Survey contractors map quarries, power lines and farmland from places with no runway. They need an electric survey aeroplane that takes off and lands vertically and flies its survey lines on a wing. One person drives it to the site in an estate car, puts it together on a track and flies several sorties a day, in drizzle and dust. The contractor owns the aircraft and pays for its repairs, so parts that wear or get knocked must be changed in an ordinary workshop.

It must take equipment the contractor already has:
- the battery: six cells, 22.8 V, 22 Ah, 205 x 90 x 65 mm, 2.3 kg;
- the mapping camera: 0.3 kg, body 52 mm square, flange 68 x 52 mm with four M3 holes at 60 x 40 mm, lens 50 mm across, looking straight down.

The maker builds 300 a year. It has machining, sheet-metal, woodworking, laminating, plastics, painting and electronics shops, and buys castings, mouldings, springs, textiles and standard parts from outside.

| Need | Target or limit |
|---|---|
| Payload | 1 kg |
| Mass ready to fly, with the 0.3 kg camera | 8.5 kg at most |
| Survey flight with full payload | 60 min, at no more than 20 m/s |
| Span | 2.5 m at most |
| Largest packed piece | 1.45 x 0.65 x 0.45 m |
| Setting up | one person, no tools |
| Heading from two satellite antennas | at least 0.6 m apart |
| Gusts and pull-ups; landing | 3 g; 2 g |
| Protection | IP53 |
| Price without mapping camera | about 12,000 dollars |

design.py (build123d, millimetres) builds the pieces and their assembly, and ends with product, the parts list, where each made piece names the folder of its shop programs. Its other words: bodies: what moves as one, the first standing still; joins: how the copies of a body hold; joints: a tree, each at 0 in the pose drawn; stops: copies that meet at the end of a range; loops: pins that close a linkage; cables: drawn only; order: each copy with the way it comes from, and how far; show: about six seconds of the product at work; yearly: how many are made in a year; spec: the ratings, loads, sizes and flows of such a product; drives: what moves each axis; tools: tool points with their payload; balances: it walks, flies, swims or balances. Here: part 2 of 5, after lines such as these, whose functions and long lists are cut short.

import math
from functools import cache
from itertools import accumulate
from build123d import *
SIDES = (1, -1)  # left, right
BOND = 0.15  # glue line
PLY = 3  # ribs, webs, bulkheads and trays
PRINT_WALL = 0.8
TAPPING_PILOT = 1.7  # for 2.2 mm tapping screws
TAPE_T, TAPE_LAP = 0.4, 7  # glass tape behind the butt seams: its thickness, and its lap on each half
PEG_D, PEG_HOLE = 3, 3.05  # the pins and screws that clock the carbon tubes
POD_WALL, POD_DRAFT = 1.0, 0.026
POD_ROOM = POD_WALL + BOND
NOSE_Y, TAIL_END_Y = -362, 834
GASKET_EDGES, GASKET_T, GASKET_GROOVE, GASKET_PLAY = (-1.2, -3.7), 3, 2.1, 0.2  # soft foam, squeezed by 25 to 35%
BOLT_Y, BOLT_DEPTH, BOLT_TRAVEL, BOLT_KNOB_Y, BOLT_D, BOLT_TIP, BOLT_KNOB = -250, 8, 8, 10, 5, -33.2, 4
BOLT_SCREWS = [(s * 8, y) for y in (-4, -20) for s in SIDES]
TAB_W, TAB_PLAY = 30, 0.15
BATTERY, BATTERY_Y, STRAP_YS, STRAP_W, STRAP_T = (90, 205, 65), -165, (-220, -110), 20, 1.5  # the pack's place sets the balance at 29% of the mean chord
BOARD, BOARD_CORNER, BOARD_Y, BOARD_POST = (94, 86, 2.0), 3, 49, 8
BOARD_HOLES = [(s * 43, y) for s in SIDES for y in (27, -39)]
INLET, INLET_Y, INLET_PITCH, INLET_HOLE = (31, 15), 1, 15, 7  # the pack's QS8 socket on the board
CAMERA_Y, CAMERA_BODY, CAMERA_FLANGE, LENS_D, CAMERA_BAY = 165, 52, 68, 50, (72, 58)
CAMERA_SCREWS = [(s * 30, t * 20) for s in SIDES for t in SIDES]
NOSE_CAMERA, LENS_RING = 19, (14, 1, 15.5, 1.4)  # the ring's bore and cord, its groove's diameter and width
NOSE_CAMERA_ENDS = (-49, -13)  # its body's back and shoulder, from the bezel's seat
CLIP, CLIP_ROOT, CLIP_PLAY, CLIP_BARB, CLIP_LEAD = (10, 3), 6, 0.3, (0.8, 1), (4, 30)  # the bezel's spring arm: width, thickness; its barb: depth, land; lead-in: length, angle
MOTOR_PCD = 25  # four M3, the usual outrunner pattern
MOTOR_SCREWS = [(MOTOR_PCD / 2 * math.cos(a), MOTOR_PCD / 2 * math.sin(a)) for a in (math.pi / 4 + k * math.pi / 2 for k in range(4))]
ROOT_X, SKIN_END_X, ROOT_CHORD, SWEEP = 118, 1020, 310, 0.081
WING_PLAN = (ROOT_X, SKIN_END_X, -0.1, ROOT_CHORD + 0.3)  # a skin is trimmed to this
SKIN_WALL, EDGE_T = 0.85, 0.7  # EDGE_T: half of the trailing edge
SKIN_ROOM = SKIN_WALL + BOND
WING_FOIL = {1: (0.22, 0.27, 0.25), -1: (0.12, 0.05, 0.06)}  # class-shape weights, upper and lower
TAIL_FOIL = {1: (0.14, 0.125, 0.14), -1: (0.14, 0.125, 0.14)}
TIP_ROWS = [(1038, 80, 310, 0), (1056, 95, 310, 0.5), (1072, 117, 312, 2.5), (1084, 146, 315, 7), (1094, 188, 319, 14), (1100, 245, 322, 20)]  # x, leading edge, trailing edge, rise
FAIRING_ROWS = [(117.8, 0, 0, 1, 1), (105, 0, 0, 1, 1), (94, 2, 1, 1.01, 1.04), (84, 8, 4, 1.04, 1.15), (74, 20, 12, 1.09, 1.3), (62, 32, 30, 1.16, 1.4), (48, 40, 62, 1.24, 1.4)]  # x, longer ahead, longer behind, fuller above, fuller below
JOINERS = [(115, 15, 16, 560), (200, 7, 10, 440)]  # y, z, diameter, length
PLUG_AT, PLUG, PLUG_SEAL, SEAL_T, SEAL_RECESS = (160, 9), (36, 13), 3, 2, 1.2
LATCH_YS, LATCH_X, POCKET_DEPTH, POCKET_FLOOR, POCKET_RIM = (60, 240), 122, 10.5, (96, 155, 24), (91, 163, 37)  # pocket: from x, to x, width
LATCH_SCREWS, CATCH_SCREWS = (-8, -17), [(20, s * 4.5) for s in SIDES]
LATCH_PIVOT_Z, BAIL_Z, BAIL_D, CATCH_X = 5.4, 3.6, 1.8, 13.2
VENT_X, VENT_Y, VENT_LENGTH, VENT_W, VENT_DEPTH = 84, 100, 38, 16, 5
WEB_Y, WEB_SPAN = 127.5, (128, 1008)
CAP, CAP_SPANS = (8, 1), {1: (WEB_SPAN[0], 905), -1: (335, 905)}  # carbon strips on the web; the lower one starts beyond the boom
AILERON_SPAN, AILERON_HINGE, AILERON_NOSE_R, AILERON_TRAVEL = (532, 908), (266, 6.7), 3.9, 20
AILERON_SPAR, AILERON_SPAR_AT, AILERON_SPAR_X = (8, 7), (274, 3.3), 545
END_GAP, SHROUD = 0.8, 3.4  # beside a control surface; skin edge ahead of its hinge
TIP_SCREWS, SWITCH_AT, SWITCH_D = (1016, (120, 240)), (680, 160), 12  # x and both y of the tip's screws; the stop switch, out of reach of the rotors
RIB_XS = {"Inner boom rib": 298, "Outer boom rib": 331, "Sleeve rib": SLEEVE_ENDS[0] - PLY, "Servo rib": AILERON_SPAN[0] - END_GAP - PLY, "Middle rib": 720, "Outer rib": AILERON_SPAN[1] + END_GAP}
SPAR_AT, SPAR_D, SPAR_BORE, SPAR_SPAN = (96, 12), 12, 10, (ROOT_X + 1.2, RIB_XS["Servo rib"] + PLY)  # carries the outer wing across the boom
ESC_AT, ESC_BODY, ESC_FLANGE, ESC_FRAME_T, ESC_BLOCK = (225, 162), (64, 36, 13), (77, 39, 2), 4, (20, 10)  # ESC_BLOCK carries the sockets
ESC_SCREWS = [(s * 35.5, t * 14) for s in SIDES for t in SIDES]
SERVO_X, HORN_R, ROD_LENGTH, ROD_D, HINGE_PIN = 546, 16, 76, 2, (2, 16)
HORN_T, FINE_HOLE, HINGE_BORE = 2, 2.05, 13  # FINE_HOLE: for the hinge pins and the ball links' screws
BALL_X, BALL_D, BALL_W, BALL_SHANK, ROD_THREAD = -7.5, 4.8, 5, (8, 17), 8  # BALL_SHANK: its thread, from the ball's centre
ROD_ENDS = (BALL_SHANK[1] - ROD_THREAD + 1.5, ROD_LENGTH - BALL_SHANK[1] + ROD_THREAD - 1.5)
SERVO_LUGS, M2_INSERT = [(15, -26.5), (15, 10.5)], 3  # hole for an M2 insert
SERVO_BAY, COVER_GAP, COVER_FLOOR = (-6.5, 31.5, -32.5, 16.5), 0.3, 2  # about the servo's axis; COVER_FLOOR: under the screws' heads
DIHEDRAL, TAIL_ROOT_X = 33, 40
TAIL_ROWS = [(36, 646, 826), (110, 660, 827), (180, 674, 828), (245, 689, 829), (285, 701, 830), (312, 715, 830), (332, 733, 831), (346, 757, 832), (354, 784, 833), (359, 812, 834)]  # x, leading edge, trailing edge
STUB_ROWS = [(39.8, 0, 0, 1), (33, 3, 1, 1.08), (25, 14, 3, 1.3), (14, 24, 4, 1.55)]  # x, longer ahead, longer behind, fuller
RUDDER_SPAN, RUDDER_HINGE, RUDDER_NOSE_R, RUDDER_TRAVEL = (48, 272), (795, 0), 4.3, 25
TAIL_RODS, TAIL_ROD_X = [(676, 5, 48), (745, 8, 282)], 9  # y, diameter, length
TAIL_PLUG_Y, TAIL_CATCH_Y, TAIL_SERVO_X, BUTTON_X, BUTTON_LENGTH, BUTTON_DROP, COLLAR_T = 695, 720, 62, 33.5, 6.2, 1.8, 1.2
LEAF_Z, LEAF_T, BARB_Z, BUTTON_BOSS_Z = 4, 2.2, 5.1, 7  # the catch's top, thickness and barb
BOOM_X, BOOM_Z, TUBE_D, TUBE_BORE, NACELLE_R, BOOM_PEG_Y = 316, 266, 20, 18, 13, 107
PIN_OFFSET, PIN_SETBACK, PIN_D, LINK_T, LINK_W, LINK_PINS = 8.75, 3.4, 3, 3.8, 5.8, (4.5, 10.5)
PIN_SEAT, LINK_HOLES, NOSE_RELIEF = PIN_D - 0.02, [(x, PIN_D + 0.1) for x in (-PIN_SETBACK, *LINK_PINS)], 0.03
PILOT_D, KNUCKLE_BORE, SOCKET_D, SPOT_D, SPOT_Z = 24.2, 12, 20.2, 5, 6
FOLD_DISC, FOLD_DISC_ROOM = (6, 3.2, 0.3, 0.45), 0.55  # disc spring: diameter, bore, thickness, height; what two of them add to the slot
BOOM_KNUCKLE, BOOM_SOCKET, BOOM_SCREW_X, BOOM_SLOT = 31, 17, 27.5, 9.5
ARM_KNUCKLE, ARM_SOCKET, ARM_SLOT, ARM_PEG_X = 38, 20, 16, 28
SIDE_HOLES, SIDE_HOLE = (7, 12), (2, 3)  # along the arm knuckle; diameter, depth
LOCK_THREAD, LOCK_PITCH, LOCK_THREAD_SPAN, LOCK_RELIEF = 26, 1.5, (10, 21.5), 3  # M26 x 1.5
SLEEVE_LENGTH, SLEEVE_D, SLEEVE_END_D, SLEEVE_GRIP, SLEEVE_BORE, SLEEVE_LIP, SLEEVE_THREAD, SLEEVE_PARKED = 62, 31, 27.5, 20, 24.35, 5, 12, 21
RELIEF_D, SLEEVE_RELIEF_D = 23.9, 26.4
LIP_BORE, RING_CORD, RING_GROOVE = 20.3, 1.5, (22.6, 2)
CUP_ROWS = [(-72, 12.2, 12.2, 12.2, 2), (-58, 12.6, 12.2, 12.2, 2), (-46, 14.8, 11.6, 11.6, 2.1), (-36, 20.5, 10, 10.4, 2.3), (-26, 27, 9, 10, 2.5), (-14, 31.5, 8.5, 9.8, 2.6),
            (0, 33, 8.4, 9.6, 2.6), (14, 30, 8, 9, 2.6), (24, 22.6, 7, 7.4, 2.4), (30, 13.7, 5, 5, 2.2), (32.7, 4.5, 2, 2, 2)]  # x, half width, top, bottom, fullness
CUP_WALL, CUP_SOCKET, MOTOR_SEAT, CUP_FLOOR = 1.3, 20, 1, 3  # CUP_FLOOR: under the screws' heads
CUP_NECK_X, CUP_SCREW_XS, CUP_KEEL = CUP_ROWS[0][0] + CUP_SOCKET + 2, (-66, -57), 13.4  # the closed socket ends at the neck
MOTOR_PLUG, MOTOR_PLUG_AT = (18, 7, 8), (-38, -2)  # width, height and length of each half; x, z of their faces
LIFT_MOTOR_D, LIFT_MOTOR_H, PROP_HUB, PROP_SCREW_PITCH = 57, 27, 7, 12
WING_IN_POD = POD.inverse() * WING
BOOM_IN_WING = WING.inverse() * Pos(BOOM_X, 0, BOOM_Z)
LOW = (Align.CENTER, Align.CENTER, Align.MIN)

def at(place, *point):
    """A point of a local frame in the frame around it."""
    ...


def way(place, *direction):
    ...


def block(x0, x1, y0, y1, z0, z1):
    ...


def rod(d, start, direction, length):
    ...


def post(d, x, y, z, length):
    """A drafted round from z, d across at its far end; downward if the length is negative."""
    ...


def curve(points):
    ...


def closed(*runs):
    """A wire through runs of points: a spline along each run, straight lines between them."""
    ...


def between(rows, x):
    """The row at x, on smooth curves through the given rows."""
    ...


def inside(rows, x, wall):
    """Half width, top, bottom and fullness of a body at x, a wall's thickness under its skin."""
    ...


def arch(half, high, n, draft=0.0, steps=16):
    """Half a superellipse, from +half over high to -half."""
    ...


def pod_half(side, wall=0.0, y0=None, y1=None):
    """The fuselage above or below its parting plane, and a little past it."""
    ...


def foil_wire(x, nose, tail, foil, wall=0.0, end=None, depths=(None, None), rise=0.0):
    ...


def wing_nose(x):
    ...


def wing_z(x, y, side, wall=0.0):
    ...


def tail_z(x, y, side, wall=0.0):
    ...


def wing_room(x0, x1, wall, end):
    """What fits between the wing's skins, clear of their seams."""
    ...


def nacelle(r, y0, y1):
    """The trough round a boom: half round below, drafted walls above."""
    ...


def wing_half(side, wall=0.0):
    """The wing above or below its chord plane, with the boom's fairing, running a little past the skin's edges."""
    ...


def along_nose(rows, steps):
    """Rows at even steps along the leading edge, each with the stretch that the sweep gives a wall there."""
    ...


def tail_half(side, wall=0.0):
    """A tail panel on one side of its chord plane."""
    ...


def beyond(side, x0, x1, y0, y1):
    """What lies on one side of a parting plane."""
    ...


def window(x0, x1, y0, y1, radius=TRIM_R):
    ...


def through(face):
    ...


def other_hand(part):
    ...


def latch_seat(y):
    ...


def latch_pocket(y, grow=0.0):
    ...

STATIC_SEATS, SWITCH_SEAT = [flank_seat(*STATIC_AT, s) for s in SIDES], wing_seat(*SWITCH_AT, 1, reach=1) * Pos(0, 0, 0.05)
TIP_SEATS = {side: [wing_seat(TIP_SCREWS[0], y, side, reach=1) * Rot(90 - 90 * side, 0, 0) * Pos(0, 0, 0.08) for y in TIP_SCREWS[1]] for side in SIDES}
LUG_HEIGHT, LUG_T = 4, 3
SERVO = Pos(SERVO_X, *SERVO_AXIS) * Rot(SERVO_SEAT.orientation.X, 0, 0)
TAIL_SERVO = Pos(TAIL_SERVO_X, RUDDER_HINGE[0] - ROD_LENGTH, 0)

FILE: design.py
def make_camera_bezel():
    back, shoulder = NOSE_CAMERA_ENDS
    under, tip, hook = NOSE_CAMERA / 2 + CLIP_PLAY, NOSE_CAMERA / 2 - CLIP_BARB[0], back - CLIP_PLAY
    top, root, ramp = under + CLIP[1], shoulder + CLIP_ROOT, hook - CLIP_BARB[1]
    end, rise = ramp - CLIP_LEAD[0], CLIP_LEAD[0] * math.tan(math.radians(CLIP_LEAD[1]))
    with BuildPart() as bezel:
        Cylinder(10.8, 4, align=LOW)
        fillet(bezel.edges().sort_by(Axis.Z)[-1], 2)
        with Locations((0, 0, shoulder)):  # the camera's shoulder stops on the spigot
            Cylinder(8.3, -shoulder, align=LOW)
        with BuildSketch(Plane.YZ):  # a spring arm snaps behind the camera; a fingertip lifts it to let the camera out
            Polygon((0, root), (0, shoulder), (under, shoulder), (under, hook), (tip, hook), (tip, ramp), (tip + rise, end), (top, end), (top, root), align=None)
        extrude(amount=CLIP[0] / 2, both=True)
        Cylinder(7.1, -2 * shoulder, mode=Mode.SUBTRACT)
        Cylinder(LENS_RING[2] / 2, LENS_RING[3], align=LOW, mode=Mode.SUBTRACT)  # the camera is pushed in from behind through an O-ring
    return bezel.part


@cache
def make_left_root_fairing():
    def body(rows, wall):
        return Solid.make_loft([foil_wire(x, -ahead + wall * min(ahead / 8, 1), ROOT_CHORD + behind, WING_FOIL, wall, ROOT_CHORD + behind - 14 * bool(wall), (ROOT_CHORD * above, ROOT_CHORD * below)) for x, ahead, behind, above, below in rows])

    def vent(grow):
        top = wing_z(ROOT_X, VENT_Y, 1) * FAIRING_ROWS[3][3]
        ends = [(VENT_Y - grow, 1.5, 0), (VENT_Y + VENT_LENGTH + grow, VENT_W / 2, VENT_DEPTH)]
        return Solid.make_loft([Wire.make_polygon([(VENT_X + s * (half + grow + flare), y, z) for s, flare, z in ((-1, 0, top - deep - grow), (1, 0, top - deep - grow), (1, 2, top + 5), (-1, 2, top + 5))]) for y, half, deep in ends], True)

    face = FAIRING_ROWS[0][0]
    catches = [latch_seat(y) * Pos(LATCH_X - x, v, 0) for y in LATCH_YS for x, v in CATCH_SCREWS]
    solid = [latch_pocket(y, 1.1) for y in LATCH_YS] + [c * rod(6, (0, 0, -0.5), (0, 0, -1), 6) for c in catches] + [vent(1)]
    solid += [rod(d + 2.6, (40, y, z), (1, 0, 0), 80) for y, z, d, _ in JOINERS] + [plug_window(face - 7, face, 1.3)]
    with BuildPart() as fairing:
        add(body(FAIRING_ROWS, 0))
        add(body([(face - 1.2, *FAIRING_ROWS[0][1:]), *FAIRING_ROWS[1:-1], (FAIRING_ROWS[-1][0] - 1, *FAIRING_ROWS[-1][1:])], PRINT_WALL + 0.1).cut(*solid), mode=Mode.SUBTRACT)
        add(WING_IN_POD.inverse() * pod_half(1, -BOND, -60, 400), mode=Mode.SUBTRACT)
        add([latch_pocket(y) for y in LATCH_YS] + [c * rod(TAPPING_PILOT, (0, 0, 1), (0, 0, -1), 8) for c in catches], mode=Mode.SUBTRACT)
        add([vent(0), block(VENT_X - 6, VENT_X + 6, VENT_Y + VENT_LENGTH - 1, VENT_Y + VENT_LENGTH + 3, 25.9, 28.2)], mode=Mode.SUBTRACT)  # cooling air scoop and its mouth
        add([rod(d + 0.2, (40, y, z), (1, 0, 0), 80) for y, z, d, _ in JOINERS], mode=Mode.SUBTRACT)
        add([plug_window(face - 9, face + 1), rod(3, (92, 70, -5), (0, 0, -1), 15)], mode=Mode.SUBTRACT)  # connector; drain
    return fairing.part


def plug_window(x0, x1, grow=0.1):
    return block(x0, x1, PLUG_AT[0] - PLUG[0] / 2 - grow, PLUG_AT[0] + PLUG[0] / 2 + grow, PLUG_AT[1] - PLUG[1] / 2 - grow, PLUG_AT[1] + PLUG[1] / 2 + grow)


@cache
def make_left_tail_stub():
    nose, tail = between(TAIL_ROWS, TAIL_ROOT_X)

    def body(rows, wall):
        return Solid.make_loft([foil_wire(x, nose - ahead, tail + behind, TAIL_FOIL, wall, tail + behind - 12 * bool(wall), ((tail - nose) * full,) * 2) for x, ahead, behind, full in rows])

    face = STUB_ROWS[0][0]
    solid = [rod(d + 2.6, (10, y, 0), (1, 0, 0), 30) for y, d, _ in TAIL_RODS] + [block(face - 5, face, TAIL_PLUG_Y - 6.3, TAIL_PLUG_Y + 6.3, -3.8, 3.8), block(28, face, TAIL_CATCH_Y - 6, TAIL_CATCH_Y + 6, BUTTON_BOSS_Z, 15)]
    with BuildPart() as stub:
        add(body(STUB_ROWS, 0))
        add(body([(face - 1.5, *STUB_ROWS[0][1:]), *STUB_ROWS[1:-1], (STUB_ROWS[-1][0] - 1, *STUB_ROWS[-1][1:])], 1.1).cut(*solid), mode=Mode.SUBTRACT)
        add(Rot(0, DIHEDRAL, 0) * pod_half(1, -BOND, 600, TAIL_END_Y + 3), mode=Mode.SUBTRACT)
        add([rod(d + 0.2, (10, y, 0), (1, 0, 0), 31) for y, d, _ in TAIL_RODS], mode=Mode.SUBTRACT)
        add(block(face - 6, face + 1, TAIL_PLUG_Y - 5.1, TAIL_PLUG_Y + 5.1, -2.6, 2.6), mode=Mode.SUBTRACT)
        add(block(face - 2, face + 1, TAIL_CATCH_Y - 4.4, TAIL_CATCH_Y + 4.4, 0.2, LEAF_Z + 0.1), mode=Mode.SUBTRACT)  # for the catch
        add([rod(d, (BUTTON_X, TAIL_CATCH_Y, z), (0, 0, 1), 9) for d, z in ((5.3, 6), (7.6, BARB_Z + BUTTON_LENGTH - COLLAR_T - BUTTON_DROP))], mode=Mode.SUBTRACT)  # for the button; its collar stops on the well's floor
    return stub.part


def make_tail_button():
    with BuildPart() as button:  # presses the panel's catch out of the stub; the catch lifts it by its chamfer
        Cylinder(3.6, BUTTON_BOSS_Z - BARB_Z - 0.1, align=LOW)
        chamfer(button.edges().sort_by(Axis.Z)[0], 1.2)
        Cylinder(2.5, BUTTON_LENGTH, align=LOW)
        chamfer(button.edges().sort_by(Axis.Z)[-1], 0.3)
    return button.part


def make_button_collar():
    with BuildPart() as collar:  # guides the button, and keeps it from dropping in while the panel is off
        Cylinder(3.6, COLLAR_T, align=(Align.CENTER, Align.CENTER, Align.MAX))
        Cylinder(2.6, 4, mode=Mode.SUBTRACT)
    return collar.part


# ================================================================ Wing
def surface_cutout(span, hinge, tail):
    return window(span[0] - END_GAP, span[1] + END_GAP, hinge[0] - SHROUD, tail + 10)


def horn_slot(x, y):
    return window(x - 9, x - 1.5, y - 9.5, y + 9.5, 2)


def servo_bay(servo, grow=0.0):
    (x, y, _), (x0, x1, y0, y1) = servo.position, SERVO_BAY
    return window(x + x0 - grow, x + x1 + grow, y + y0 - grow, y + y1 + grow, 2 + grow)


def servo_cover(servo, outside, hollow):
    """Lies flush in the lower skin; the two screws in its posts also hold the servo's lugs."""
    lugs, down = [at(servo, x, y, -LUG_T / 2) for x, y in SERVO_LUGS], way(servo, 0, 0, -1)
    with BuildPart() as cover:
        add(Solid.extrude(Pos(0, 0, -2) * servo_bay(servo, -COVER_GAP), (0, 0, -15)) - hollow)
        add([rod(6.6, p, down, 12) for p in lugs])
        add(outside, mode=Mode.INTERSECT)
        add([through(horn_slot(servo.position.X, servo.position.Y)), *(h for p in lugs for h in (rod(2.4, p, down, 12), rod(4.5, p + down * COVER_FLOOR, down, 12)))], mode=Mode.SUBTRACT)
    return cover.part


@cache
def make_left_wing_servo_cover():
    return servo_cover(SERVO, wing_half(-1), wing_half(-1, SKIN_WALL))


def wing_windows(side):
    cutout = surface_cutout(AILERON_SPAN, AILERON_HINGE, ROOT_CHORD)
    if side > 0:
        rims = [sorted(at(latch_seat(y), 0, s * POCKET_RIM[2] / 2, POCKET_DEPTH).Y for s in SIDES) for y in LATCH_YS]
        return [cutout, *(window(ROOT_X - 10, POCKET_RIM[1], *rim, 4) for rim in rims)]
    (x, y), (u, v) = ESC_AT, (size / 2 + 0.5 for size in ESC_FLANGE[:2])
    return [cutout, servo_bay(SERVO), window(x - u, x + u, y - v, y + v, 3)]


@cache
def wing_skin(side):
    with BuildPart() as skin:
        add(wing_half(side) & beyond(side, *WING_PLAN))
        add(wing_half(side, SKIN_WALL), mode=Mode.SUBTRACT)
        add([through(w) for w in wing_windows(side)], mode=Mode.SUBTRACT)
        holes = [(seat, 2.4) for seat in TIP_SEATS[side]] + [(SWITCH_SEAT, SWITCH_D + 0.2)] * (side > 0)
        add([seat * rod(d, (0, 0, 2), (0, 0, -1), 6) for seat, d in holes], mode=Mode.SUBTRACT)
    return skin.part


def make_left_wing_upper_skin():
    return wing_skin(1)


def make_left_wing_lower_skin():
    return wing_skin(-1)


@cache
def make_left_wing_tip():
    x = SKIN_END_X + BOND
    rows = list(along_nose([(x, wing_nose(x), ROOT_CHORD, 0), *TIP_ROWS], 12))
    with BuildPart() as tip:
        add(Solid.make_loft([foil_wire(x, nose, tail, WING_FOIL, rise=rise) for x, nose, tail, rise, _ in rows]))
        add(wing_room(x - 8, x + 1, SKIN_ROOM, ROOT_CHORD - 12))  # spigot
        add(Solid.make_loft([foil_wire(x + (k == 0), nose + 1.5 * (swept - 1), tail, WING_FOIL, PRINT_WALL * (0.75 + 0.25 * swept), tail - 10, rise=rise) for k, (x, nose, tail, rise, swept) in enumerate(rows[:-4])]), mode=Mode.SUBTRACT)
        posts = [rod(6, (TIP_SCREWS[0], y, -20), (0, 0, 1), 60) for y in TIP_SCREWS[1]]  # take the screws
        add(wing_room(x - 9, x + 3, SKIN_ROOM + 1.1, ROOT_CHORD - 22).cut(*posts), mode=Mode.SUBTRACT)
        add([seat * rod(TAPPING_PILOT, (0, 0, 1), (0, 0, -1), 8) for side in SIDES for seat in TIP_SEATS[side]], mode=Mode.SUBTRACT)
    return tip.part


@cache
def make_left_root_rib():
    x, face = ROOT_X, FAIRING_ROWS[0][0]
    seats = [latch_seat(y) * Pos(LATCH_X - v, 0, 0) for y in LATCH_YS for v in LATCH_SCREWS]
    solid = [latch_pocket(y, 1.2) for y in LATCH_YS] + [s * rod(6, (0, 0, -0.5), (0, 0, -1), 5.5) for s in seats] + [rod(d + 4.8, (x, y, z), (1, 0, 0), 8) for y, z, d, _ in JOINERS]
    solid += [plug_window(x, x + 7, 1.3), plug_window(x, x + SEAL_RECESS + 1.2, PLUG_SEAL + 1.4), rod(SPAR_D + 2.8, (x, *SPAR_AT), (1, 0, 0), 8)]
    solid.append(block(x, x + 7, SPAR_AT[0], JOINERS[1][0], 8, 12))  # rib from socket to socket
    with BuildPart() as rib:  # stands proud of the skins, and seats hard on the fairing
        add(block(x - 1, x + 8, -5, ROOT_CHORD, -20, 40) - wing_room(x + 1.2, x + 9, SKIN_ROOM + 1, ROOT_CHORD - 22))
        add(solid)
        add(wing_room(face, x + 50, SKIN_ROOM, ROOT_CHORD - 12), mode=Mode.INTERSECT)
        add([latch_pocket(y) for y in LATCH_YS] + [s * rod(TAPPING_PILOT, (0, 0, 1), (0, 0, -1), 8) for s in seats], mode=Mode.SUBTRACT)
        add([rod(d + 2.2, (x - 1, y, z), (1, 0, 0), 12) for y, z, d, _ in JOINERS] + [rod(SPAR_D + 0.2, (SPAR_SPAN[0], *SPAR_AT), (1, 0, 0), 12)], mode=Mode.SUBTRACT)
        add([plug_window(x - 1, x + 9), plug_window(x - 1, x + SEAL_RECESS, PLUG_SEAL + GASKET_PLAY)], mode=Mode.SUBTRACT)
    return rib.part


def cap_z(x, side):
    """Height of a spar cap's outer face."""
    return side * min(abs(wing_z(x, WEB_Y + (PLY + s * CAP[0]) / 2, side, SKIN_ROOM)) for s in SIDES)


def cap_face(side, inner, outer=0.0, past=0.0):
    """A spar cap seen from ahead, between two depths under its outer face."""
    x0, x1 = CAP_SPANS[side]
    xs = [x0 - past + (x1 - x0 + 2 * past) * k / 8 for k in range(9)]
    return Face(closed([(x, cap_z(x, side) - side * outer) for x in xs], [(x, cap_z(x, side) - side * inner) for x in xs[::-1]]))


def rib(name, end=ROOT_CHORD - 12, sleeves=(), pinned=False, spar=True):
    """A plywood wing rib, halved over the spar web and cut back for the nose tape."""
    x = RIB_XS[name] + PLY
    with BuildPart() as plate:
        with BuildSketch():
            add(Plane.YZ.offset(x).to_local_coords(Face(foil_wire(x, wing_nose(x), ROOT_CHORD, WING_FOIL, SKIN_ROOM, end))))
            with Locations((WEB_Y + PLY / 2, 28)):
                Rectangle(PLY + 2 * TAB_PLAY, 40, mode=Mode.SUBTRACT)
            with Locations((wing_nose(x), 0)):
                Rectangle(2 * (TAPE_LAP + 0.5), 40, mode=Mode.SUBTRACT)
            for side in (s for s, (x0, x1) in CAP_SPANS.items() if x0 < x < x1):
                with Locations((WEB_Y + PLY / 2, cap_z(x, side))):
                    Rectangle(CAP[0] + 2 * TAB_PLAY, 2 * (CAP[1] + BOND), mode=Mode.SUBTRACT)
            for y0, y1 in ((wing_nose(x) + 22, SPAR_AT[0] - SPAR_D), (139, 186), (214, 244)):
                top, bottom = (min(abs(wing_z(x, y, s, SKIN_ROOM)) for y in (y0 + 4, y1 - 4)) - 3.5 for s in SIDES)
                if y1 - y0 > top + bottom + 2:
                    with Locations(((y0 + y1) / 2, (top - bottom) / 2)):
                        SlotOverall(y1 - y0, top + bottom, mode=Mode.SUBTRACT)
            for y, z, d, _ in sleeves:
                with Locations((y, z)):
                    Circle(d / 2 + 1.1, mode=Mode.SUBTRACT)
            if spar:
                with Locations(SPAR_AT):
                    Circle(SPAR_D / 2 + 0.1, mode=Mode.SUBTRACT)
            if pinned:
                with Locations(AILERON_HINGE):
                    Circle(FINE_HOLE / 2, mode=Mode.SUBTRACT)
        extrude(amount=PLY)
    return plate.part


REAR_WEB_Y = AILERON_HINGE[0] - AILERON_NOSE_R - 0.8 - PLY


def make_inner_boom_rib():
    return rib("Inner boom rib", sleeves=JOINERS)


def make_outer_boom_rib():
    return rib("Outer boom rib", sleeves=JOINERS[:1])


def make_sleeve_rib():
    return rib("Sleeve rib", sleeves=JOINERS[:1])


def make_servo_rib():
    return rib("Servo rib", pinned=True)


def make_middle_rib():
    return rib("Middle rib", REAR_WEB_Y - 0.05, spar=False)


def make_outer_rib():
    return rib("Outer rib", pinned=True, spar=False)


def web_face(x0, x1, y, height, wall=SKIN_ROOM):
    """The face that stands between two skins from x0 to x1."""
    xs = [x0 + (x1 - x0) * k / 8 for k in range(9)]
    return Face(closed(*([(x, s * min(abs(height(x, v, s, wall)) for v in (y, y + PLY))) for x in xs[::s]] for s in (-1, 1))))


def make_spar_web():
    with BuildPart() as web:
        with BuildSketch():
            add(web_face(*WEB_SPAN, WEB_Y, wing_z))
            add([cap_face(s, CAP[1] + 0.1, -2, 0.5) for s in SIDES], mode=Mode.SUBTRACT)
            with Locations(*[(x + PLY / 2, -12 + TAB_PLAY) for x in RIB_XS.values()]):
                Rectangle(PLY + 2 * TAB_PLAY, 40, mode=Mode.SUBTRACT)
            with Locations((BOOM_X, at(BOOM_IN_WING, 0, WEB_Y, 0).Z)):
                Circle(NACELLE_R + 1.2, mode=Mode.SUBTRACT)
        extrude(amount=PLY)
    return web.part


def make_rear_web():
    with BuildPart() as web:  # closes the wing ahead of the aileron
        extrude(web_face(AILERON_SPAN[0] - END_GAP + 0.05, AILERON_SPAN[1] + END_GAP - 0.05, REAR_WEB_Y, wing_z), PLY, dir=(0, 0, 1))
    return web.part


def make_servo_mount():
    """A rim round the servo's bay with a bridge over each lug; x = 0 lies on the lugs."""
    floor, (y0, y1) = -LUG_HEIGHT - LUG_T / 2, SERVO_BAY[2:]
    with BuildPart() as mount:
        add([block(-24, 24, y0 - 3, y1 + 3, floor, floor + 3), block(-4, 4, y0 - 3, y1 + 3, floor, LUG_T / 2 + 4)])
        add([block(-22, 22, y0 - 0.3, y1 + 0.3, floor, LUG_T / 2), block(-5, 5, SERVO_LUGS[0][1] + 3, SERVO_LUGS[1][1] - 3, 0, 9)], mode=Mode.SUBTRACT)
        add([rod(M2_INSERT, (0, y, 0), (0, 0, 1), 9) for _, y in SERVO_LUGS], mode=Mode.SUBTRACT)
    return mount.part


def make_controller_frame():
    with BuildPart() as plate:  # bonded inside the lower skin
        with BuildSketch():
            RectangleRounded(ESC_FLANGE[0] + 11, ESC_FLANGE[1] + 11, 5)
            RectangleRounded(ESC_BODY[0] + 1, ESC_BODY[1] + 1, 2, mode=Mode.SUBTRACT)
            with Locations(*ESC_SCREWS):
                Circle(M2_INSERT / 2, mode=Mode.SUBTRACT)
        extrude(amount=ESC_FRAME_T)
    return plate.part


def make_boom_clamp():
    """Ties the boom to the joiner's sleeve between the two boom ribs; a cross pin clocks the boom."""
    y, z, d, _ = JOINERS[0]
    half = (RIB_XS["Outer boom rib"] - RIB_XS["Inner boom rib"] - PLY) / 2 - BOND
    with BuildPart() as clamp:
        add([rod(d + 4.6, (BOOM_X - half, y, z), (1, 0, 0), 2 * half), block(BOOM_X - 8, BOOM_X + 8, y - 8, y + 8, -4, z)])
        add(BOOM_IN_WING * rod(TUBE_D + 2.6, (0, y - 14, 0), (0, 1, 0), 27))
        add([rod(d + 2.2, (BOOM_X - 20, y, z), (1, 0, 0), 40), BOOM_IN_WING * rod(TUBE_D + 0.2, (0, 60, 0), (0, 1, 0), 100)], mode=Mode.SUBTRACT)
        add(BOOM_IN_WING * rod(PEG_HOLE, (-15, BOOM_PEG_Y, 0), (1, 0, 0), 30), mode=Mode.SUBTRACT)
    return clamp.part


def make_front_boom_bush():
    with BuildPart() as bush:  # closes the boom's trough ahead of the wing
        add(nacelle(NACELLE_R - SKIN_ROOM, 0, 15) & block(0, 400, 0, wing_nose(BOOM_X - NACELLE_R) - 0.2, -40, 1.6))
        add(BOOM_IN_WING * rod(TUBE_D + 0.2, (0, -5, 0), (0, 1, 0), 50), mode=Mode.SUBTRACT)
    return bush.part


def make_rear_boom_bush():
    with BuildPart() as bush:  # between the trailing edge and the knuckle
        Cylinder(NACELLE_R - SKIN_ROOM, 24, align=LOW)
        Box(TUBE_D + 2.2, 30, 24, align=LOW, mode=Mode.INTERSECT)  # flats along the skins' seam
        Cylinder(NACELLE_R, 11, align=LOW)
        Cylinder(TUBE_D / 2 + 0.1, 80, mode=Mode.SUBTRACT)
    return bush.part


def control_surface(span, hinge, nose_r, tail, height, horn_x, chin, ribs, way_out):
    """A hollow flap with a round nose about its hinge pins; chin: how far back its lower face starts; way_out: a bore that lets the powder out."""
    def section(x, wall):
        (y, z), r = hinge, nose_r - wall
        top, bottom = ([(x, v, height(x, v, s, wall)) for v in (start + (tail(x) - 11 * bool(wall) - start) * k / 4 for k in range(5))] for s, start in ((1, y + 1.5), (-1, y + chin + 0.4 * wall)))
        nose = [(x, y + r * math.cos(math.radians(a)), z + r * math.sin(math.radians(a))) for a in (205 if chin < 1.5 else 265, 180, 95)]
        return Wire([curve(top), Edge.make_line(top[-1], bottom[-1]), curve(bottom[::-1]), Edge.make_line(bottom[0], nose[0]), Edge.make_three_point_arc(*nose), Edge.make_line(nose[-1], top[0])])

    with BuildPart() as flap:
        add(Solid.make_loft([section(x, 0) for x in span], True))
        add(Solid.make_loft([section(x, PRINT_WALL) for x in (span[0] + 15, span[1] - 14)], True).cut(*ribs), mode=Mode.SUBTRACT)
        add([rod(FINE_HOLE, (x, *hinge), (s, 0, 0), HINGE_BORE) for x, s in zip(span, SIDES)], mode=Mode.SUBTRACT)
        add(way_out, mode=Mode.SUBTRACT)
        add(block(horn_x - 5.1, horn_x - 2.9, hinge[0] + 4.9, hinge[0] + 15.1, -20, 20), mode=Mode.SUBTRACT)
    return flap.part


@cache
def make_left_aileron():
    (x0, x1), (y, _) = AILERON_SPAN, AILERON_SPAR_AT  # a carbon spar is bonded into its ribs
    ribs = [block(x0, AILERON_SPAR_X + 10, 0, y + 6, -20, 20), *(block(x - 0.6, x + 0.6, 0, ROOT_CHORD, -20, 20) for x in (x0 + (x1 - x0) * k / 4 for k in (1, 2, 3)))]
    bore = rod(AILERON_SPAR[0] + 0.2, (AILERON_SPAR_X, *AILERON_SPAR_AT), (1, 0, 0), x1 - x0)
    return control_surface(AILERON_SPAN, AILERON_HINGE, AILERON_NOSE_R, lambda x: ROOT_CHORD, wing_z, SERVO_X, 1, ribs, bore)


def make_horn():
    with BuildPart() as horn:  # about the hinge line; its tab shows on top of the surface
        with BuildSketch():
            Polygon((5, 3.5), (5, -10.5), (-3.2, -HORN_R + 1.5), (-3.2, -HORN_R - 3.2), (3, -HORN_R - 3.2), (15, -10.5), (15, 3.5), align=None)
            with Locations((0, -HORN_R)):
                Circle(FINE_HOLE / 2, mode=Mode.SUBTRACT)
        extrude(amount=HORN_T)
    return horn.part


def make_pushrod():
    with BuildPart() as wire:  # threaded M2 at both ends; half a turn of a ball link trims the surface by 0.7 degrees
        add(rod(ROD_D, (0, ROD_ENDS[0], 0), (0, 1, 0), ROD_ENDS[1] - ROD_ENDS[0]))
    return wire.part


# ================================================================ Tail panel
def tail_windows(side):
    return [surface_cutout(RUDDER_SPAN, RUDDER_HINGE, TAIL_ROWS[-1][2]), *([servo_bay(TAIL_SERVO)] if side < 0 else [])]


@cache
def tail_skin(side):
    with BuildPart() as skin:
        add(tail_half(side) & beyond(side, TAIL_ROOT_X, 400, 600, 900))
        add(Pos(-0.35, 0, 0) * tail_half(side, SKIN_WALL), mode=Mode.SUBTRACT)
        add([through(w) for w in tail_windows(side)], mode=Mode.SUBTRACT)
    return skin.part


def make_left_tail_upper_skin():
    return tail_skin(1)


def make_left_tail_lower_skin():
    return tail_skin(-1)


@cache
def make_left_tail_servo_cover():
    return servo_cover(TAIL_SERVO, tail_half(-1), tail_half(-1, SKIN_WALL))


def tail_room(x0, x1, wall, short):
    return Solid.make_loft([foil_wire(x, *between(TAIL_ROWS, x), TAIL_FOIL, wall, between(TAIL_ROWS, x)[1] - short) for x in (x0, x1)], True)


@cache
def make_left_tail_root_rib():
    """Carries the rods, the plug, the servo and the sprung catch."""
    x, y, face = TAIL_ROOT_X, TAIL_CATCH_Y, STUB_ROWS[0][0]
    lugs = [at(TAIL_SERVO, u, v, LUG_T / 2) for u, v in SERVO_LUGS]
    with BuildPart() as rib_:
        add(block(x - 1, RUDDER_SPAN[0] - END_GAP, 600, 900, -20, 20) - (tail_room(x + 1.2, x + 9, SKIN_ROOM + 1, 44) & block(0, 99, 600, RUDDER_HINGE[0] - 9, -20, 20)))
        add([rod(d + 2.6, (x, v, 0), (1, 0, 0), 14) for v, d, _ in TAIL_RODS] + [block(x, x + 6, TAIL_PLUG_Y - 6.3, TAIL_PLUG_Y + 6.3, -3.8, 3.8), block(x, x + 14, y - 6, y + 6, -1.2, 9)])
        add([block(x, p.X + 5, p.Y - 3, p.Y + 3, p.Z, 12) for p in lugs])
        add(tail_room(x, x + 50, SKIN_ROOM, 12), mode=Mode.INTERSECT)
        add([rod(d + 0.2, (x - 1, v, 0), (1, 0, 0), 16) for v, d, _ in TAIL_RODS] + [rod(M2_INSERT, p, (0, 0, 1), 4) for p in lugs], mode=Mode.SUBTRACT)
        add([block(x - 1, x + 14, TAIL_PLUG_Y - 5.1, TAIL_PLUG_Y + 5.1, -2.6, 2.6), rod(FINE_HOLE, (x - 1, *RUDDER_HINGE), (1, 0, 0), 10)], mode=Mode.SUBTRACT)
        add(block(x - 1, x + 12, y - 4.6, y + 4.6, 0.2, 5), mode=Mode.SUBTRACT)
        with BuildSketch(Plane.XZ.offset(-y)):  # the catch: a leaf with a barb behind the stub's wall, and a pointed nose that lifts the button
            Polygon((x + 13, LEAF_Z - LEAF_T), (x + 13, LEAF_Z), (face - 1.7, LEAF_Z), (face - 1.7, BARB_Z), (BUTTON_X - 1, BARB_Z), (BUTTON_X - 5.4, 2.6), (BUTTON_X - 5.4, LEAF_Z - LEAF_T), align=None)
        extrude(amount=4, both=True)
    return rib_.part


def make_tail_outer_rib():
    x = RUDDER_SPAN[1] + END_GAP + PLY
    nose, tail = between(TAIL_ROWS, x)
    with BuildPart() as plate:
        with BuildSketch():
            add(Plane.YZ.offset(x).to_local_coords(Face(foil_wire(x, nose, tail, TAIL_FOIL, SKIN_ROOM, tail - 12))))
            for y, d in ((TAIL_RODS[1][0], TAIL_RODS[1][1] + 0.1), (RUDDER_HINGE[0], FINE_HOLE)):
                with Locations((y, 0)):
                    Circle(d / 2, mode=Mode.SUBTRACT)
        extrude(amount=PLY)
    return plate.part


TAIL_WEB_Y = RUDDER_HINGE[0] - RUDDER_NOSE_R - 0.8 - PLY


def make_tail_web():
    with BuildPart() as web:
        extrude(web_face(RUDDER_SPAN[0] - END_GAP + 0.05, RUDDER_SPAN[1] + END_GAP - 0.05, TAIL_WEB_Y, tail_z), PLY, dir=(0, 0, 1))
    return web.part


@cache
def make_left_ruddervator():
    bore = rod(4, (RUDDER_SPAN[1], RUDDER_HINGE[0] + 7.5, 0), (-1, 0, 0), 16)
    return control_surface(RUDDER_SPAN, RUDDER_HINGE, RUDDER_NOSE_R, lambda x: between(TAIL_ROWS, x)[1], tail_z, TAIL_SERVO_X, 1.5, [], bore)


# ================================================================ Folding arm: x along the tube from the joint's face, the pin on +y
def turned(profile):
    """Revolves points (x, diameter) about X."""
    return Solid.revolve(Face(Wire.make_polygon([(x, 0, d / 2) for x, d in profile])), 360, Axis.X)


def link_slot(length, wider=0.0):
    with BuildPart() as slot:
        with BuildSketch(Plane.XZ.offset(-5)), Locations((0, -wider / 2)):
            SlotOverall(2 * length, LINK_T + 0.1 + wider)
        extrude(amount=-10)
    return slot.part

def pin_hole(x):
    return [rod(PIN_SEAT, (x, PIN_OFFSET, -12), (0, 0, 1), 24), rod(SPOT_D, (x, PIN_OFFSET, SPOT_Z), (0, 0, 1), 10)]


def make_boom_knuckle():
    (start, end), length = LOCK_THREAD_SPAN, BOOM_KNUCKLE
    with BuildPart() as knuckle:
        add(turned([(0, KNUCKLE_BORE), (0, PILOT_D - 0.8), (0.4, PILOT_D), (start, PILOT_D), (start + 0.9, LOCK_THREAD), (end, LOCK_THREAD), (end, RELIEF_D), (end + LOCK_RELIEF, RELIEF_D),
                    (end + LOCK_RELIEF, LOCK_THREAD), (length, LOCK_THREAD), (length, SOCKET_D + 0.8), (length - 0.4, SOCKET_D), (length - BOOM_SOCKET, SOCKET_D), (length - BOOM_SOCKET, KNUCKLE_BORE)]))
        with BuildSketch():  # the outboard corner is rounded about the pin, so that the arm can swing
            with Locations((PIN_SETBACK - 5, PIN_OFFSET + 5)):
                Rectangle(10, 10)
            with Locations((PIN_SETBACK, PIN_OFFSET)):
                Circle(PIN_SETBACK - NOSE_RELIEF, mode=Mode.SUBTRACT)
        extrude(amount=15, both=True, mode=Mode.SUBTRACT)
        add([link_slot(BOOM_SLOT, FOLD_DISC_ROOM), *pin_hole(PIN_SETBACK), rod(3, (BOOM_SCREW_X, 0, -15), (0, 0, 1), 30)], mode=Mode.SUBTRACT)
    return knuckle.part


def make_arm_knuckle():
    length = ARM_KNUCKLE
    with BuildPart() as knuckle:
        add(turned([(0, KNUCKLE_BORE), (0, PILOT_D - 0.8), (0.4, PILOT_D), (length - 0.4, PILOT_D), (length, PILOT_D - 0.8), (length, SOCKET_D + 0.8), (length - 0.4, SOCKET_D), (length - ARM_SOCKET, SOCKET_D), (length - ARM_SOCKET, KNUCKLE_BORE)]))
        add([link_slot(ARM_SLOT), *(h for x in LINK_PINS for h in pin_hole(x))], mode=Mode.SUBTRACT)
        add(rod(PEG_HOLE, (ARM_PEG_X, 0, -15), (0, 0, 1), 30), mode=Mode.SUBTRACT)  # a cross pin holds and clocks the arm
        add([rod(SIDE_HOLE[0], (x, -PILOT_D / 2, 0), (0, 1, 0), SIDE_HOLE[1]) for x in SIDE_HOLES], mode=Mode.SUBTRACT)
    return knuckle.part


def make_fold_link():
    with BuildPart() as link:
        with BuildSketch():
            with Locations(((LINK_PINS[1] - PIN_SETBACK) / 2, 0)):
                SlotCenterToCenter(LINK_PINS[1] + PIN_SETBACK, LINK_W)
            for x, d in LINK_HOLES:
                with Locations((x, 0)):
                    Circle(d / 2, mode=Mode.SUBTRACT)
        extrude(amount=LINK_T)
    return link.part


def make_lock_sleeve():
    length, lip = SLEEVE_LENGTH, SLEEVE_LENGTH - SLEEVE_LIP
    groove = [lip + (SLEEVE_LIP + s * RING_GROOVE[1]) / 2 for s in (-1, 1)]
    with BuildPart() as sleeve:
        add(turned([(0, LOCK_THREAD + 0.8), (0, SLEEVE_D - 1), (0.5, SLEEVE_D), (SLEEVE_GRIP, SLEEVE_D), (length - 0.5, SLEEVE_END_D), (length, SLEEVE_END_D - 1), (length, LIP_BORE),
                    (groove[1], LIP_BORE), (groove[1], RING_GROOVE[0]), (groove[0], RING_GROOVE[0]), (groove[0], LIP_BORE), (lip, LIP_BORE), (lip, SLEEVE_BORE), (SLEEVE_THREAD + LOCK_RELIEF, SLEEVE_BORE),
                    (SLEEVE_THREAD + LOCK_RELIEF, SLEEVE_RELIEF_D), (SLEEVE_THREAD, SLEEVE_RELIEF_D), (SLEEVE_THREAD, LOCK_THREAD), (0.4, LOCK_THREAD)]))
    return sleeve.part


@cache
def cup_half(side, wall=0.0):
    """The motor's fairing above or below its parting plane, and a little past it."""
    x0, x1, wires = CUP_NECK_X if wall else CUP_ROWS[0][0], CUP_ROWS[-1][0] - 1.8 * wall, []
    for k in range(19):
        x = x0 + (x1 - x0) * math.sin(k / 18 * math.pi * 0.46) / math.sin(math.pi * 0.46)
        half, top, bottom, n = inside(CUP_ROWS, x, wall)
        points = arch(half, top if side > 0 else -bottom, n, POD_DRAFT, 12)
        past = -points[6][1] * math.pi / 12
        wires.append(closed([(x, y, z) for y, z in [(half + POD_DRAFT * abs(past), past), *points, (-half - POD_DRAFT * abs(past), past)]]))
    return Solid.make_loft(wires)


def cup_bosses():
    """Under the motor's screws, and under its socket."""
    (x, z), (_, high, length) = MOTOR_PLUG_AT, MOTOR_PLUG
    return [*(post(8.6, u, v, MOTOR_SEAT - 12, 12) for u, v in MOTOR_SCREWS), *(block(x - length, x - 1, s * 6 - 1, s * 6 + 1, -12, z - high / 2 - BOND) for s in SIDES)]


def cup_socket():
    """The arm's seat and the leads' way."""
    mouth = CUP_ROWS[0][0]
    return rod(TUBE_D + 0.3, (mouth, 0, 0), (1, 0, 0), CUP_SOCKET) + rod(15, (mouth, 0, 0), (1, 0, 0), CUP_NECK_X - mouth)


def cup_rooms(side):
    """What is hollow from the parting side, with the motor's well or its drain."""
    if side > 0:
        return [cup_half(1, CUP_WALL), post(LIFT_MOTOR_D + 1.2, 0, 0, -1, 12)]
    return [cup_half(-1, CUP_WALL).cut(*cup_bosses()), post(11, 0, 0, -5, -7)]


def cup_body(side):
    """The casting's outside: below the parting plane with a keel for the arm's screws, above it the rest of the socket."""
    if side > 0:
        return cup_half(1) & block(-80, CUP_NECK_X, -40, 40, 0, 20)
    keel = Solid.extrude(Pos(0, 0, -CUP_KEEL) * window(CUP_SCREW_XS[0] - 4, CUP_SCREW_XS[1] + 4, -3.6, 3.6, 3.5), (0, 0, 5))
    return (cup_half(-1) & block(-80, 40, -40, 40, -20, 0)) + keel


def cup_screw_holes():
    return [h for x, y in MOTOR_SCREWS for h in (post(3.4, x, y, MOTOR_SEAT - CUP_FLOOR, CUP_FLOOR), post(6, x, y, MOTOR_SEAT - CUP_FLOOR - 10, 10))]


def make_motor_cup():
    with BuildPart() as cup:
        add(cup_body(-1))
        add(cup_rooms(-1), mode=Mode.SUBTRACT)
        add([cup_body(1), *(b & block(-20, 20, -20, 20, -1, 5) for b in cup_bosses()[:4])])
        add([cup_socket(), *cup_screw_holes(), *(rod(3, (x, 0, -CUP_KEEL), (0, 0, 1), 5) for x in CUP_SCREW_XS)], mode=Mode.SUBTRACT)
    return cup.part


def make_cup_cover():
    with BuildPart() as cover:
        add(cup_half(1) & block(CUP_NECK_X + 0.1, 40, -40, 40, 0, 20))
        add(cup_rooms(1), mode=Mode.SUBTRACT)
    return cover.part


# ================================================================ Right-hand pieces
def make_right_root_fairing():
    return other_hand(make_left_root_fairing())


def make_right_tail_stub():
    return other_hand(make_left_tail_stub())


def make_right_wing_upper_skin():
    return other_hand(make_left_wing_upper_skin())


def make_right_wing_lower_skin():
    return other_hand(make_left_wing_lower_skin())


def make_right_wing_tip():
    return other_hand(make_left_wing_tip())


def make_right_root_rib():
    return other_hand(make_left_root_rib())


def make_right_aileron():
    return other_hand(make_left_aileron())


def make_right_tail_upper_skin():
    return other_hand(make_left_tail_upper_skin())


def make_right_tail_lower_skin():
    return other_hand(make_left_tail_lower_skin())


def make_right_tail_root_rib():
    return other_hand(make_left_tail_root_rib())


def make_right_wing_servo_cover():
    return other_hand(make_left_wing_servo_cover())


def make_right_tail_servo_cover():
    return other_hand(make_left_tail_servo_cover())


def make_right_ruddervator():
    return other_hand(make_left_ruddervator())


def make_power_board():
    with BuildPart() as board:
        with BuildSketch():
            RectangleRounded(*BOARD[:2], BOARD_CORNER)
            with Locations(*BOARD_HOLES):
                Circle(1.6, mode=Mode.SUBTRACT)
            with Locations(*[(s * INLET_PITCH / 2, INLET_Y) for s in SIDES]):
                Circle(INLET_HOLE / 2, mode=Mode.SUBTRACT)  # for the pack's socket
        extrude(amount=BOARD[2])
    return board.part


# ================================================================ Bought parts
def tube(d, bore, length, holes=()):
    with BuildPart() as stock:
        Cylinder(d / 2, length, align=LOW)
        if bore:
            Cylinder(bore / 2, length, align=LOW, mode=Mode.SUBTRACT)
        if holes:
            add(holes, mode=Mode.SUBTRACT)
    return stock.part


def screw(d, length, head, high, crown, point=0.0):
    """Head on z = 0, shank down; crown: how far the head's edge is rounded."""
    with BuildPart() as part:
        Cylinder(head / 2, high, align=LOW)
        fillet(part.edges().sort_by(Axis.Z)[-1], crown)
        with BuildSketch(Plane.XY.offset(high)):
            RegularPolygon(d * 0.38, 6)
        extrude(amount=-0.6 * high, mode=Mode.SUBTRACT)
        with BuildSketch(Plane.XZ):
            Polygon((0, 0), (0, -length), (0.2 if point else 0.38 * d, -length), (d / 2, -length + (point or 0.12 * d)), (d / 2, 0), align=None)
        revolve(axis=Axis.Z)
    return part.part


def nut(d, flats, high, collar=0.0):
    with BuildPart() as part:
        with BuildSketch():
            RegularPolygon(flats / 2, 6, major_radius=False)
        extrude(amount=high)
        if collar:
            Cylinder(flats * 0.45, high + collar, align=LOW)
        Cylinder(d / 2, 60, mode=Mode.SUBTRACT)
    return part.part


def case(size, radius=2.0, tapped=(), sockets=(), fins=0, flank=()):
    """A boxed unit on z = 0; tapped: M3 holes in its base; sockets: x, end (1 or -1) and width of its keyed sockets; flank: y of those in its right side."""
    with BuildPart() as unit:
        with BuildSketch():
            RectangleRounded(*size[:2], radius)
        extrude(amount=size[2])
        for x, y in tapped:
            add(rod(3, (x, y, 0), (0, 0, 1), 5), mode=Mode.SUBTRACT)
        for x, end, width in sockets:
            with Locations((x, end * size[1] / 2, size[2] / 2)):
                Box(width, 6, 4.6, mode=Mode.SUBTRACT)
        for y in flank:
            with Locations((-size[0] / 2, y, size[2] / 2)):
                Box(6, 9, 4.6, mode=Mode.SUBTRACT)
        if fins:
            with Locations((0, 0, size[2])), GridLocations(size[0] / (fins + 1), 1, fins, 1):
                Box(2, size[1], 5, mode=Mode.SUBTRACT)
    return unit.part


def motor_base(d, tube_d, tube_h, skirt):
    with BuildPart() as base:
        Cylinder(d / 2, 4 + skirt, align=LOW)
        if skirt:
            add(rod(d - 3, (0, 0, 4), (0, 0, 1), skirt), mode=Mode.SUBTRACT)
        Cylinder(tube_d / 2, tube_h, align=LOW)  # carries the stator and both ball bearings
        with PolarLocations(MOTOR_PCD / 2, 4):
            Cylinder(1.5, 8, mode=Mode.SUBTRACT)
        with PolarLocations(d * 0.35, 4, 45):
            Cylinder(d * 0.09, 8, mode=Mode.SUBTRACT)
        Cylinder(4.05, 200, mode=Mode.SUBTRACT)
    return base.part


def motor_windings(d, bore, z0, z1):
    with BuildPart() as stator:
        add(rod(d, (0, 0, z0), (0, 0, 1), z1 - z0))
        Cylinder(bore / 2, 200, mode=Mode.SUBTRACT)
        with PolarLocations(d * 0.44, 12):
            Box(d * 0.25, 1.6, 200, mode=Mode.SUBTRACT)
    return stator.part


def motor_bell(d, bore, z0, top, stud, stud_length, tapped=0):
    with BuildPart() as bell:
        add(rod(d, (0, 0, z0), (0, 0, 1), top - 1.5 - z0))
        chamfer(bell.edges().sort_by(Axis.Z)[-1], 1.5)
        add(rod(bore, (0, 0, z0), (0, 0, 1), top - 4.5 - z0), mode=Mode.SUBTRACT)
        with PolarLocations(d * 0.32, 6, 30):
            Cylinder(d * 0.1, 200, mode=Mode.SUBTRACT)
        add([rod(18, (0, 0, top - 4), (0, 0, 1), 4), rod(8, (0, 0, 1), (0, 0, 1), top - 2), rod(stud, (0, 0, top), (0, 0, 1), stud_length)])
        for s in SIDES[:tapped]:
            add(rod(3, (s * PROP_SCREW_PITCH / 2, 0, top), (0, 0, -1), 3.6), mode=Mode.SUBTRACT)
    return bell.part


def propeller(rows, hand, hub_d, hub_h, holes):
    """Two blades along X, hub on z = 0; hand 1 lifts toward +z when it turns anticlockwise."""
    wires = []
    for k in range(15):
        r = rows[0][0] + (rows[-1][0] - rows[0][0]) * (1 - math.cos(k * math.pi / 14) * 0.5 - (1 - k / 7) * 0.5) / 2
        chord, angle, thick = between(rows, r)
        c, s = math.cos(math.radians(angle)), math.sin(math.radians(angle))
        sides = [[(r, hand * (u * c - v * s), hub_h / 2 + u * s + v * c) for u, v in ((chord * (0.42 - t), side * (thick * 1.15 * math.sqrt(t) * (1 - t) + 0.2 * t)) for t in ((j / 6) ** 2 for j in range(7)))] for side in SIDES]
        wires.append(closed(sides[0], sides[1][::-1]))
    blade = Solid.make_loft(wires)
    with BuildPart() as prop:
        Cylinder(hub_d / 2, hub_h, align=LOW)
        add([blade, blade.rotate(Axis.Z, 180)])
        add([rod(d, (x, 0, -1), (0, 0, 1), 20) for x, d in holes], mode=Mode.SUBTRACT)
    return prop.part


PROP_HOLES = [(0, 4.05), *((s * PROP_SCREW_PITCH / 2, 3.2) for s in SIDES)]


def make_servo_case():
    with BuildPart() as servo:  # output along -x
        add(block(0, 30, -23, 7, -5, 5))
        fillet(servo.edges().filter_by(Axis.X), 1)
        add(block(11, 19, -30, 14, -LUG_T / 2, LUG_T / 2))
        add([rod(2.3, (x, y, -5), (0, 0, 1), 10) for x, y in SERVO_LUGS] + [rod(5.1, (0, 0, 0), (1, 0, 0), 6)], mode=Mode.SUBTRACT)
        add(block(2, 8, -23, -20, -1.5, 1.5), mode=Mode.SUBTRACT)  # its lead's socket
    return servo.part


def make_servo_output():
    with BuildPart() as output:
        with BuildSketch(Plane.YZ.offset(-5)):
            Circle(3.5)
            with Locations((0, -HORN_R)):
                Circle(2.4)
            Polygon((-3.4, 0), (-2.4, -HORN_R), (2.4, -HORN_R), (3.4, 0), align=None)
            with Locations((0, -HORN_R)):
                Circle(FINE_HOLE / 2, mode=Mode.SUBTRACT)
        extrude(amount=2)
        add(rod(5, (-3, 0, 0), (1, 0, 0), 8.95))
    return output.part


def make_ball():
    with BuildPart() as ball:  # with a collar at each end
        Sphere(BALL_D / 2)
        add(rod(3.4, (-BALL_W / 2, 0, 0), (1, 0, 0), BALL_W))
        add(rod(FINE_HOLE, (-BALL_W, 0, 0), (1, 0, 0), 2 * BALL_W), mode=Mode.SUBTRACT)
    return ball.part


def make_ball_link():
    (start, end) = BALL_SHANK
    with BuildPart() as link:  # its shank along y
        add([rod(7, (-1.4, 0, 0), (1, 0, 0), 2.8), block(-1.4, 1.4, 2, start - 1, -1.6, 1.6), rod(4.2, (0, start - 2, 0), (0, 1, 0), end - start + 2)])
        Sphere(BALL_D / 2 + 0.02, mode=Mode.SUBTRACT)
        add(rod(ROD_D, (0, start, 0), (0, 1, 0), end - start), mode=Mode.SUBTRACT)
    return link.part


def make_latch_base():
    with BuildPart() as base:  # the bail reaches toward +x
        add([block(-21, 2.6, -3.7, 3.7, 0, 1), block(-2.6, 2.6, -3.7, 3.7, 0, 7), rod(2, (0, -5, LATCH_PIVOT_Z), (0, 1, 0), 10)])
        add([rod(2.4, (x, 0, 0), (0, 0, 1), 3) for x in LATCH_SCREWS], mode=Mode.SUBTRACT)
    return base.part


def make_latch_lever():
    with BuildPart() as lever:
        with BuildSketch(Plane.XZ):
            Polygon((3.4, 2.5), (3.4, 6.5), (1.5, 8.6), (-20, 8.2), (-29, 9.6), (-29, 8.6), (-19, 6), (-6, 1.6), (1.5, 1.2), align=None)
        extrude(amount=4.7, both=True)
        add([block(-20, 5, -3.9, 3.9, 0, 7.4), rod(2.1, (0, -6, LATCH_PIVOT_Z), (0, 1, 0), 12), rod(1.9, (-4.5, -6, BAIL_Z), (0, 1, 0), 12), *(rod(4.6, (x, 0, 5), (0, 0, 1), 5) for x in LATCH_SCREWS)], mode=Mode.SUBTRACT)
    return lever.part


def make_latch_bail():
    """Drawn shut: the two springs in its sleeves, 2 shorter than free, pull 60 N along a line below the lever's pivot, past centre."""
    bar = CATCH_X + BAIL_D / 2
    with BuildPart() as bail:
        with BuildLine():
            path = FilletPolyline(*[(x, y, BAIL_Z) for x, y in ((-4.5, 3.9), (-4.5, 6.8), (bar, 6.8), (bar, -6.8), (-4.5, -6.8), (-4.5, -3.9))], radius=1.6)
        with BuildSketch(Plane((-4.5, 3.9, BAIL_Z), z_dir=(0, 1, 0))):
            Circle(BAIL_D / 2)
        sweep(path=path)
        add([rod(3.4, (0, s * 6.8, BAIL_Z), (1, 0, 0), 9) for s in SIDES])  # the springs' sleeves
    return bail.part


def make_latch_catch():
    with BuildPart() as catch:
        add([block(12.2, 23.5, -7.5, 7.5, 0, 0.8), block(12.2, CATCH_X, -3.7, 3.7, 0, 5.6), block(12.2, 15.2, -3.7, 3.7, 4.6, 5.6)])
        add([rod(2.4, (x, y, 0), (0, 0, 1), 1) for x, y in CATCH_SCREWS], mode=Mode.SUBTRACT)
    return catch.part


def connector(size, deep, nose, male):
    """Half of a blind-mate pair; its face is z = 0, its body behind."""
    with BuildPart() as half:
        add(block(-size[0] / 2, size[0] / 2, -size[1] / 2, size[1] / 2, -deep, 0))
        x, y = size[0] / 2 - 1.2 - 0.1 * male, size[1] / 2 - 1.1 - 0.1 * male
        with BuildSketch():
            Polygon((-x, y), (-x + y * 0.4, -y), (x - y * 0.4, -y), (x, y), align=None)  # keyed shell
        extrude(amount=nose if male else -nose, mode=Mode.ADD if male else Mode.SUBTRACT)
    return half.part


def controller(phase_sockets):
    """Screwed in from below by its flange; the fins stand in the airflow, and its leads plug in on top, within the window's outline."""
    flange, (length, high), top = ESC_FLANGE[2], ESC_BLOCK, ESC_BODY[2]
    with BuildPart() as unit:
        for size, z0, z1 in ((ESC_BODY[:2], 0, top), ((length, ESC_BODY[1]), top, top + high), (ESC_FLANGE[:2], -flange, 0), ((54, 30), -flange - 3, -flange)):
            with BuildSketch(Plane.XY.offset(z0)):
                RectangleRounded(*size, 2.5)
            extrude(amount=z1 - z0)
        with Locations((0, 0, -flange - 3)), GridLocations(1, 5, 1, 5):
            Box(56, 2.6, 5, mode=Mode.SUBTRACT)
        add([rod(2.4, (x, y, 0), (0, 0, -1), flange) for x, y in ESC_SCREWS], mode=Mode.SUBTRACT)
        for end, y, width in ((-1, 0, 18), *((-1, s * 13, 5) for s in SIDES), *((1, y, 15) for y in phase_sockets)):  # supply, signals, phases
            with Locations((end * length / 2, y, top + high / 2)):
                Box(12, width, high - 2.4, mode=Mode.SUBTRACT)
    return unit.part


def make_bolt_body():
    with BuildPart() as body:
        add(block(-11, 11, -24, 26, -BOLT_DEPTH - 4, -4.5))
        add(rod(BOLT_D + 0.1, (0, -25, -BOLT_DEPTH), (0, 1, 0), 25.1 + BOLT_KNOB / 2 + BOLT_KNOB_Y + BOLT_TRAVEL), mode=Mode.SUBTRACT)
        add(block(-BOLT_KNOB / 2 - 0.1, BOLT_KNOB / 2 + 0.1, BOLT_KNOB_Y - BOLT_KNOB / 2 - 0.05, BOLT_KNOB_Y + BOLT_TRAVEL + BOLT_KNOB / 2 + 0.05, -BOLT_DEPTH, 0), mode=Mode.SUBTRACT)
        add([rod(2, (x, y, 0), (0, 0, -1), 13) for x, y in BOLT_SCREWS], mode=Mode.SUBTRACT)
    return body.part


def make_bolt():
    with BuildPart() as bolt:
        add([rod(BOLT_D, (0, BOLT_TIP, -BOLT_DEPTH), (0, 1, 0), BOLT_KNOB_Y + BOLT_KNOB / 2 - BOLT_TIP), rod(BOLT_KNOB - 0.1, (0, BOLT_KNOB_Y, -BOLT_DEPTH), (0, 0, 1), BOLT_DEPTH + BOLT_KNOB)])
        with BuildSketch(Plane.YZ), Locations((BOLT_TIP, BOLT_D / 2 - BOLT_DEPTH)):  # bevelled, so that the hatch is pressed shut
            Polygon((0, -0.5), (BOLT_D, -0.5 - BOLT_D), (-1, -0.5 - BOLT_D), (-1, -0.5), align=None)
        extrude(amount=BOLT_D, both=True, mode=Mode.SUBTRACT)
    return bolt.part


def make_battery_strap():
    with BuildPart() as strap:
        with BuildSketch(Plane.XZ):
            with Locations((0, (BATTERY[2] - PLY) / 2)):
                RectangleRounded(BATTERY[0] + 2 * STRAP_T, BATTERY[2] + PLY + 2 * STRAP_T, 2)
                Rectangle(BATTERY[0], BATTERY[2] + PLY, mode=Mode.SUBTRACT)
        extrude(amount=STRAP_W / 2, both=True)
    return strap.part


def make_battery_loop():
    with BuildPart() as loop:  # two fingers lift the pack by it
        with BuildLine(Plane.XZ):
            half, top = BATTERY[0] / 2 + 0.55, BATTERY[2]
            path = FilletPolyline((-half, 5), (-half, top + 3), (-15, top + 22), (15, top + 22), (half, top + 3), (half, 5), radius=6)
        with BuildSketch(Plane.XY.offset(5)), Locations((-half, 0)):
            Rectangle(1, STRAP_W)
        sweep(path=path)
    return loop.part


def make_mapping_camera():
    with BuildPart() as camera:  # looks down through the belly
        for width, z0, z1 in ((CAMERA_FLANGE, -PLY - 3, -PLY), (CAMERA_BODY, -PLY, 45)):
            with BuildSketch(Plane.XY.offset(z0)):
                RectangleRounded(width, CAMERA_BODY, 3)
            extrude(amount=z1 - z0)
        add(rod(LENS_D, (0, 0, -PLY - 3), (0, 0, -1), 30))
        add([rod(3.4, (x, y, -PLY), (0, 0, -1), 3) for x, y in CAMERA_SCREWS] + [rod(40, (0, 0, -36), (0, 0, 1), 2)], mode=Mode.SUBTRACT)
        with Locations((11, -CAMERA_BODY / 2, 38), (0, CAMERA_BODY / 2, 38)):  # sockets for supply and shutter
            Box(9, 6, 4.6, mode=Mode.SUBTRACT)
    return camera.part


def make_nose_camera():
    with BuildPart() as camera:
        half, (back, shoulder) = NOSE_CAMERA / 2, NOSE_CAMERA_ENDS
        add([block(-half, half, -half, half, back, shoulder), rod(LENS_RING[0], (0, 0, shoulder), (0, 0, 1), 17.5)])
        add([rod(10, (0, 0, 3.7), (0, 0, 1), 1), block(-5, 5, -2.3, 2.3, back, back + 3)], mode=Mode.SUBTRACT)
        with Locations((0, 0, 0)):
            Sphere(4.9)  # front lens
    return camera.part


def make_airspeed_sensor():
    with BuildPart() as sensor:  # a barb for the pitot's hose, and a tee for the two static ports'
        add([case((22, 16, 9), 1, sockets=[(0, 1, 8)]), rod(2.4, (-7, -4, 9), (0, 0, 1), 3), rod(2.4, (0, 3, 9), (0, 0, 1), 3), rod(2.6, (-6, 3, 12), (1, 0, 0), 12)])
    return sensor.part


def make_static_port():
    with BuildPart() as port:  # bonded inside the skin, its face flush with the outside
        add([rod(4, (0, 0, 0), (0, 0, -1), 2), rod(8, (0, 0, -POD_ROOM - 0.1), (0, 0, -1), 1), rod(2.4, (0, 0, -2), (0, 0, -1), 6)])
        Cylinder(0.6, 20, mode=Mode.SUBTRACT)
    return port.part
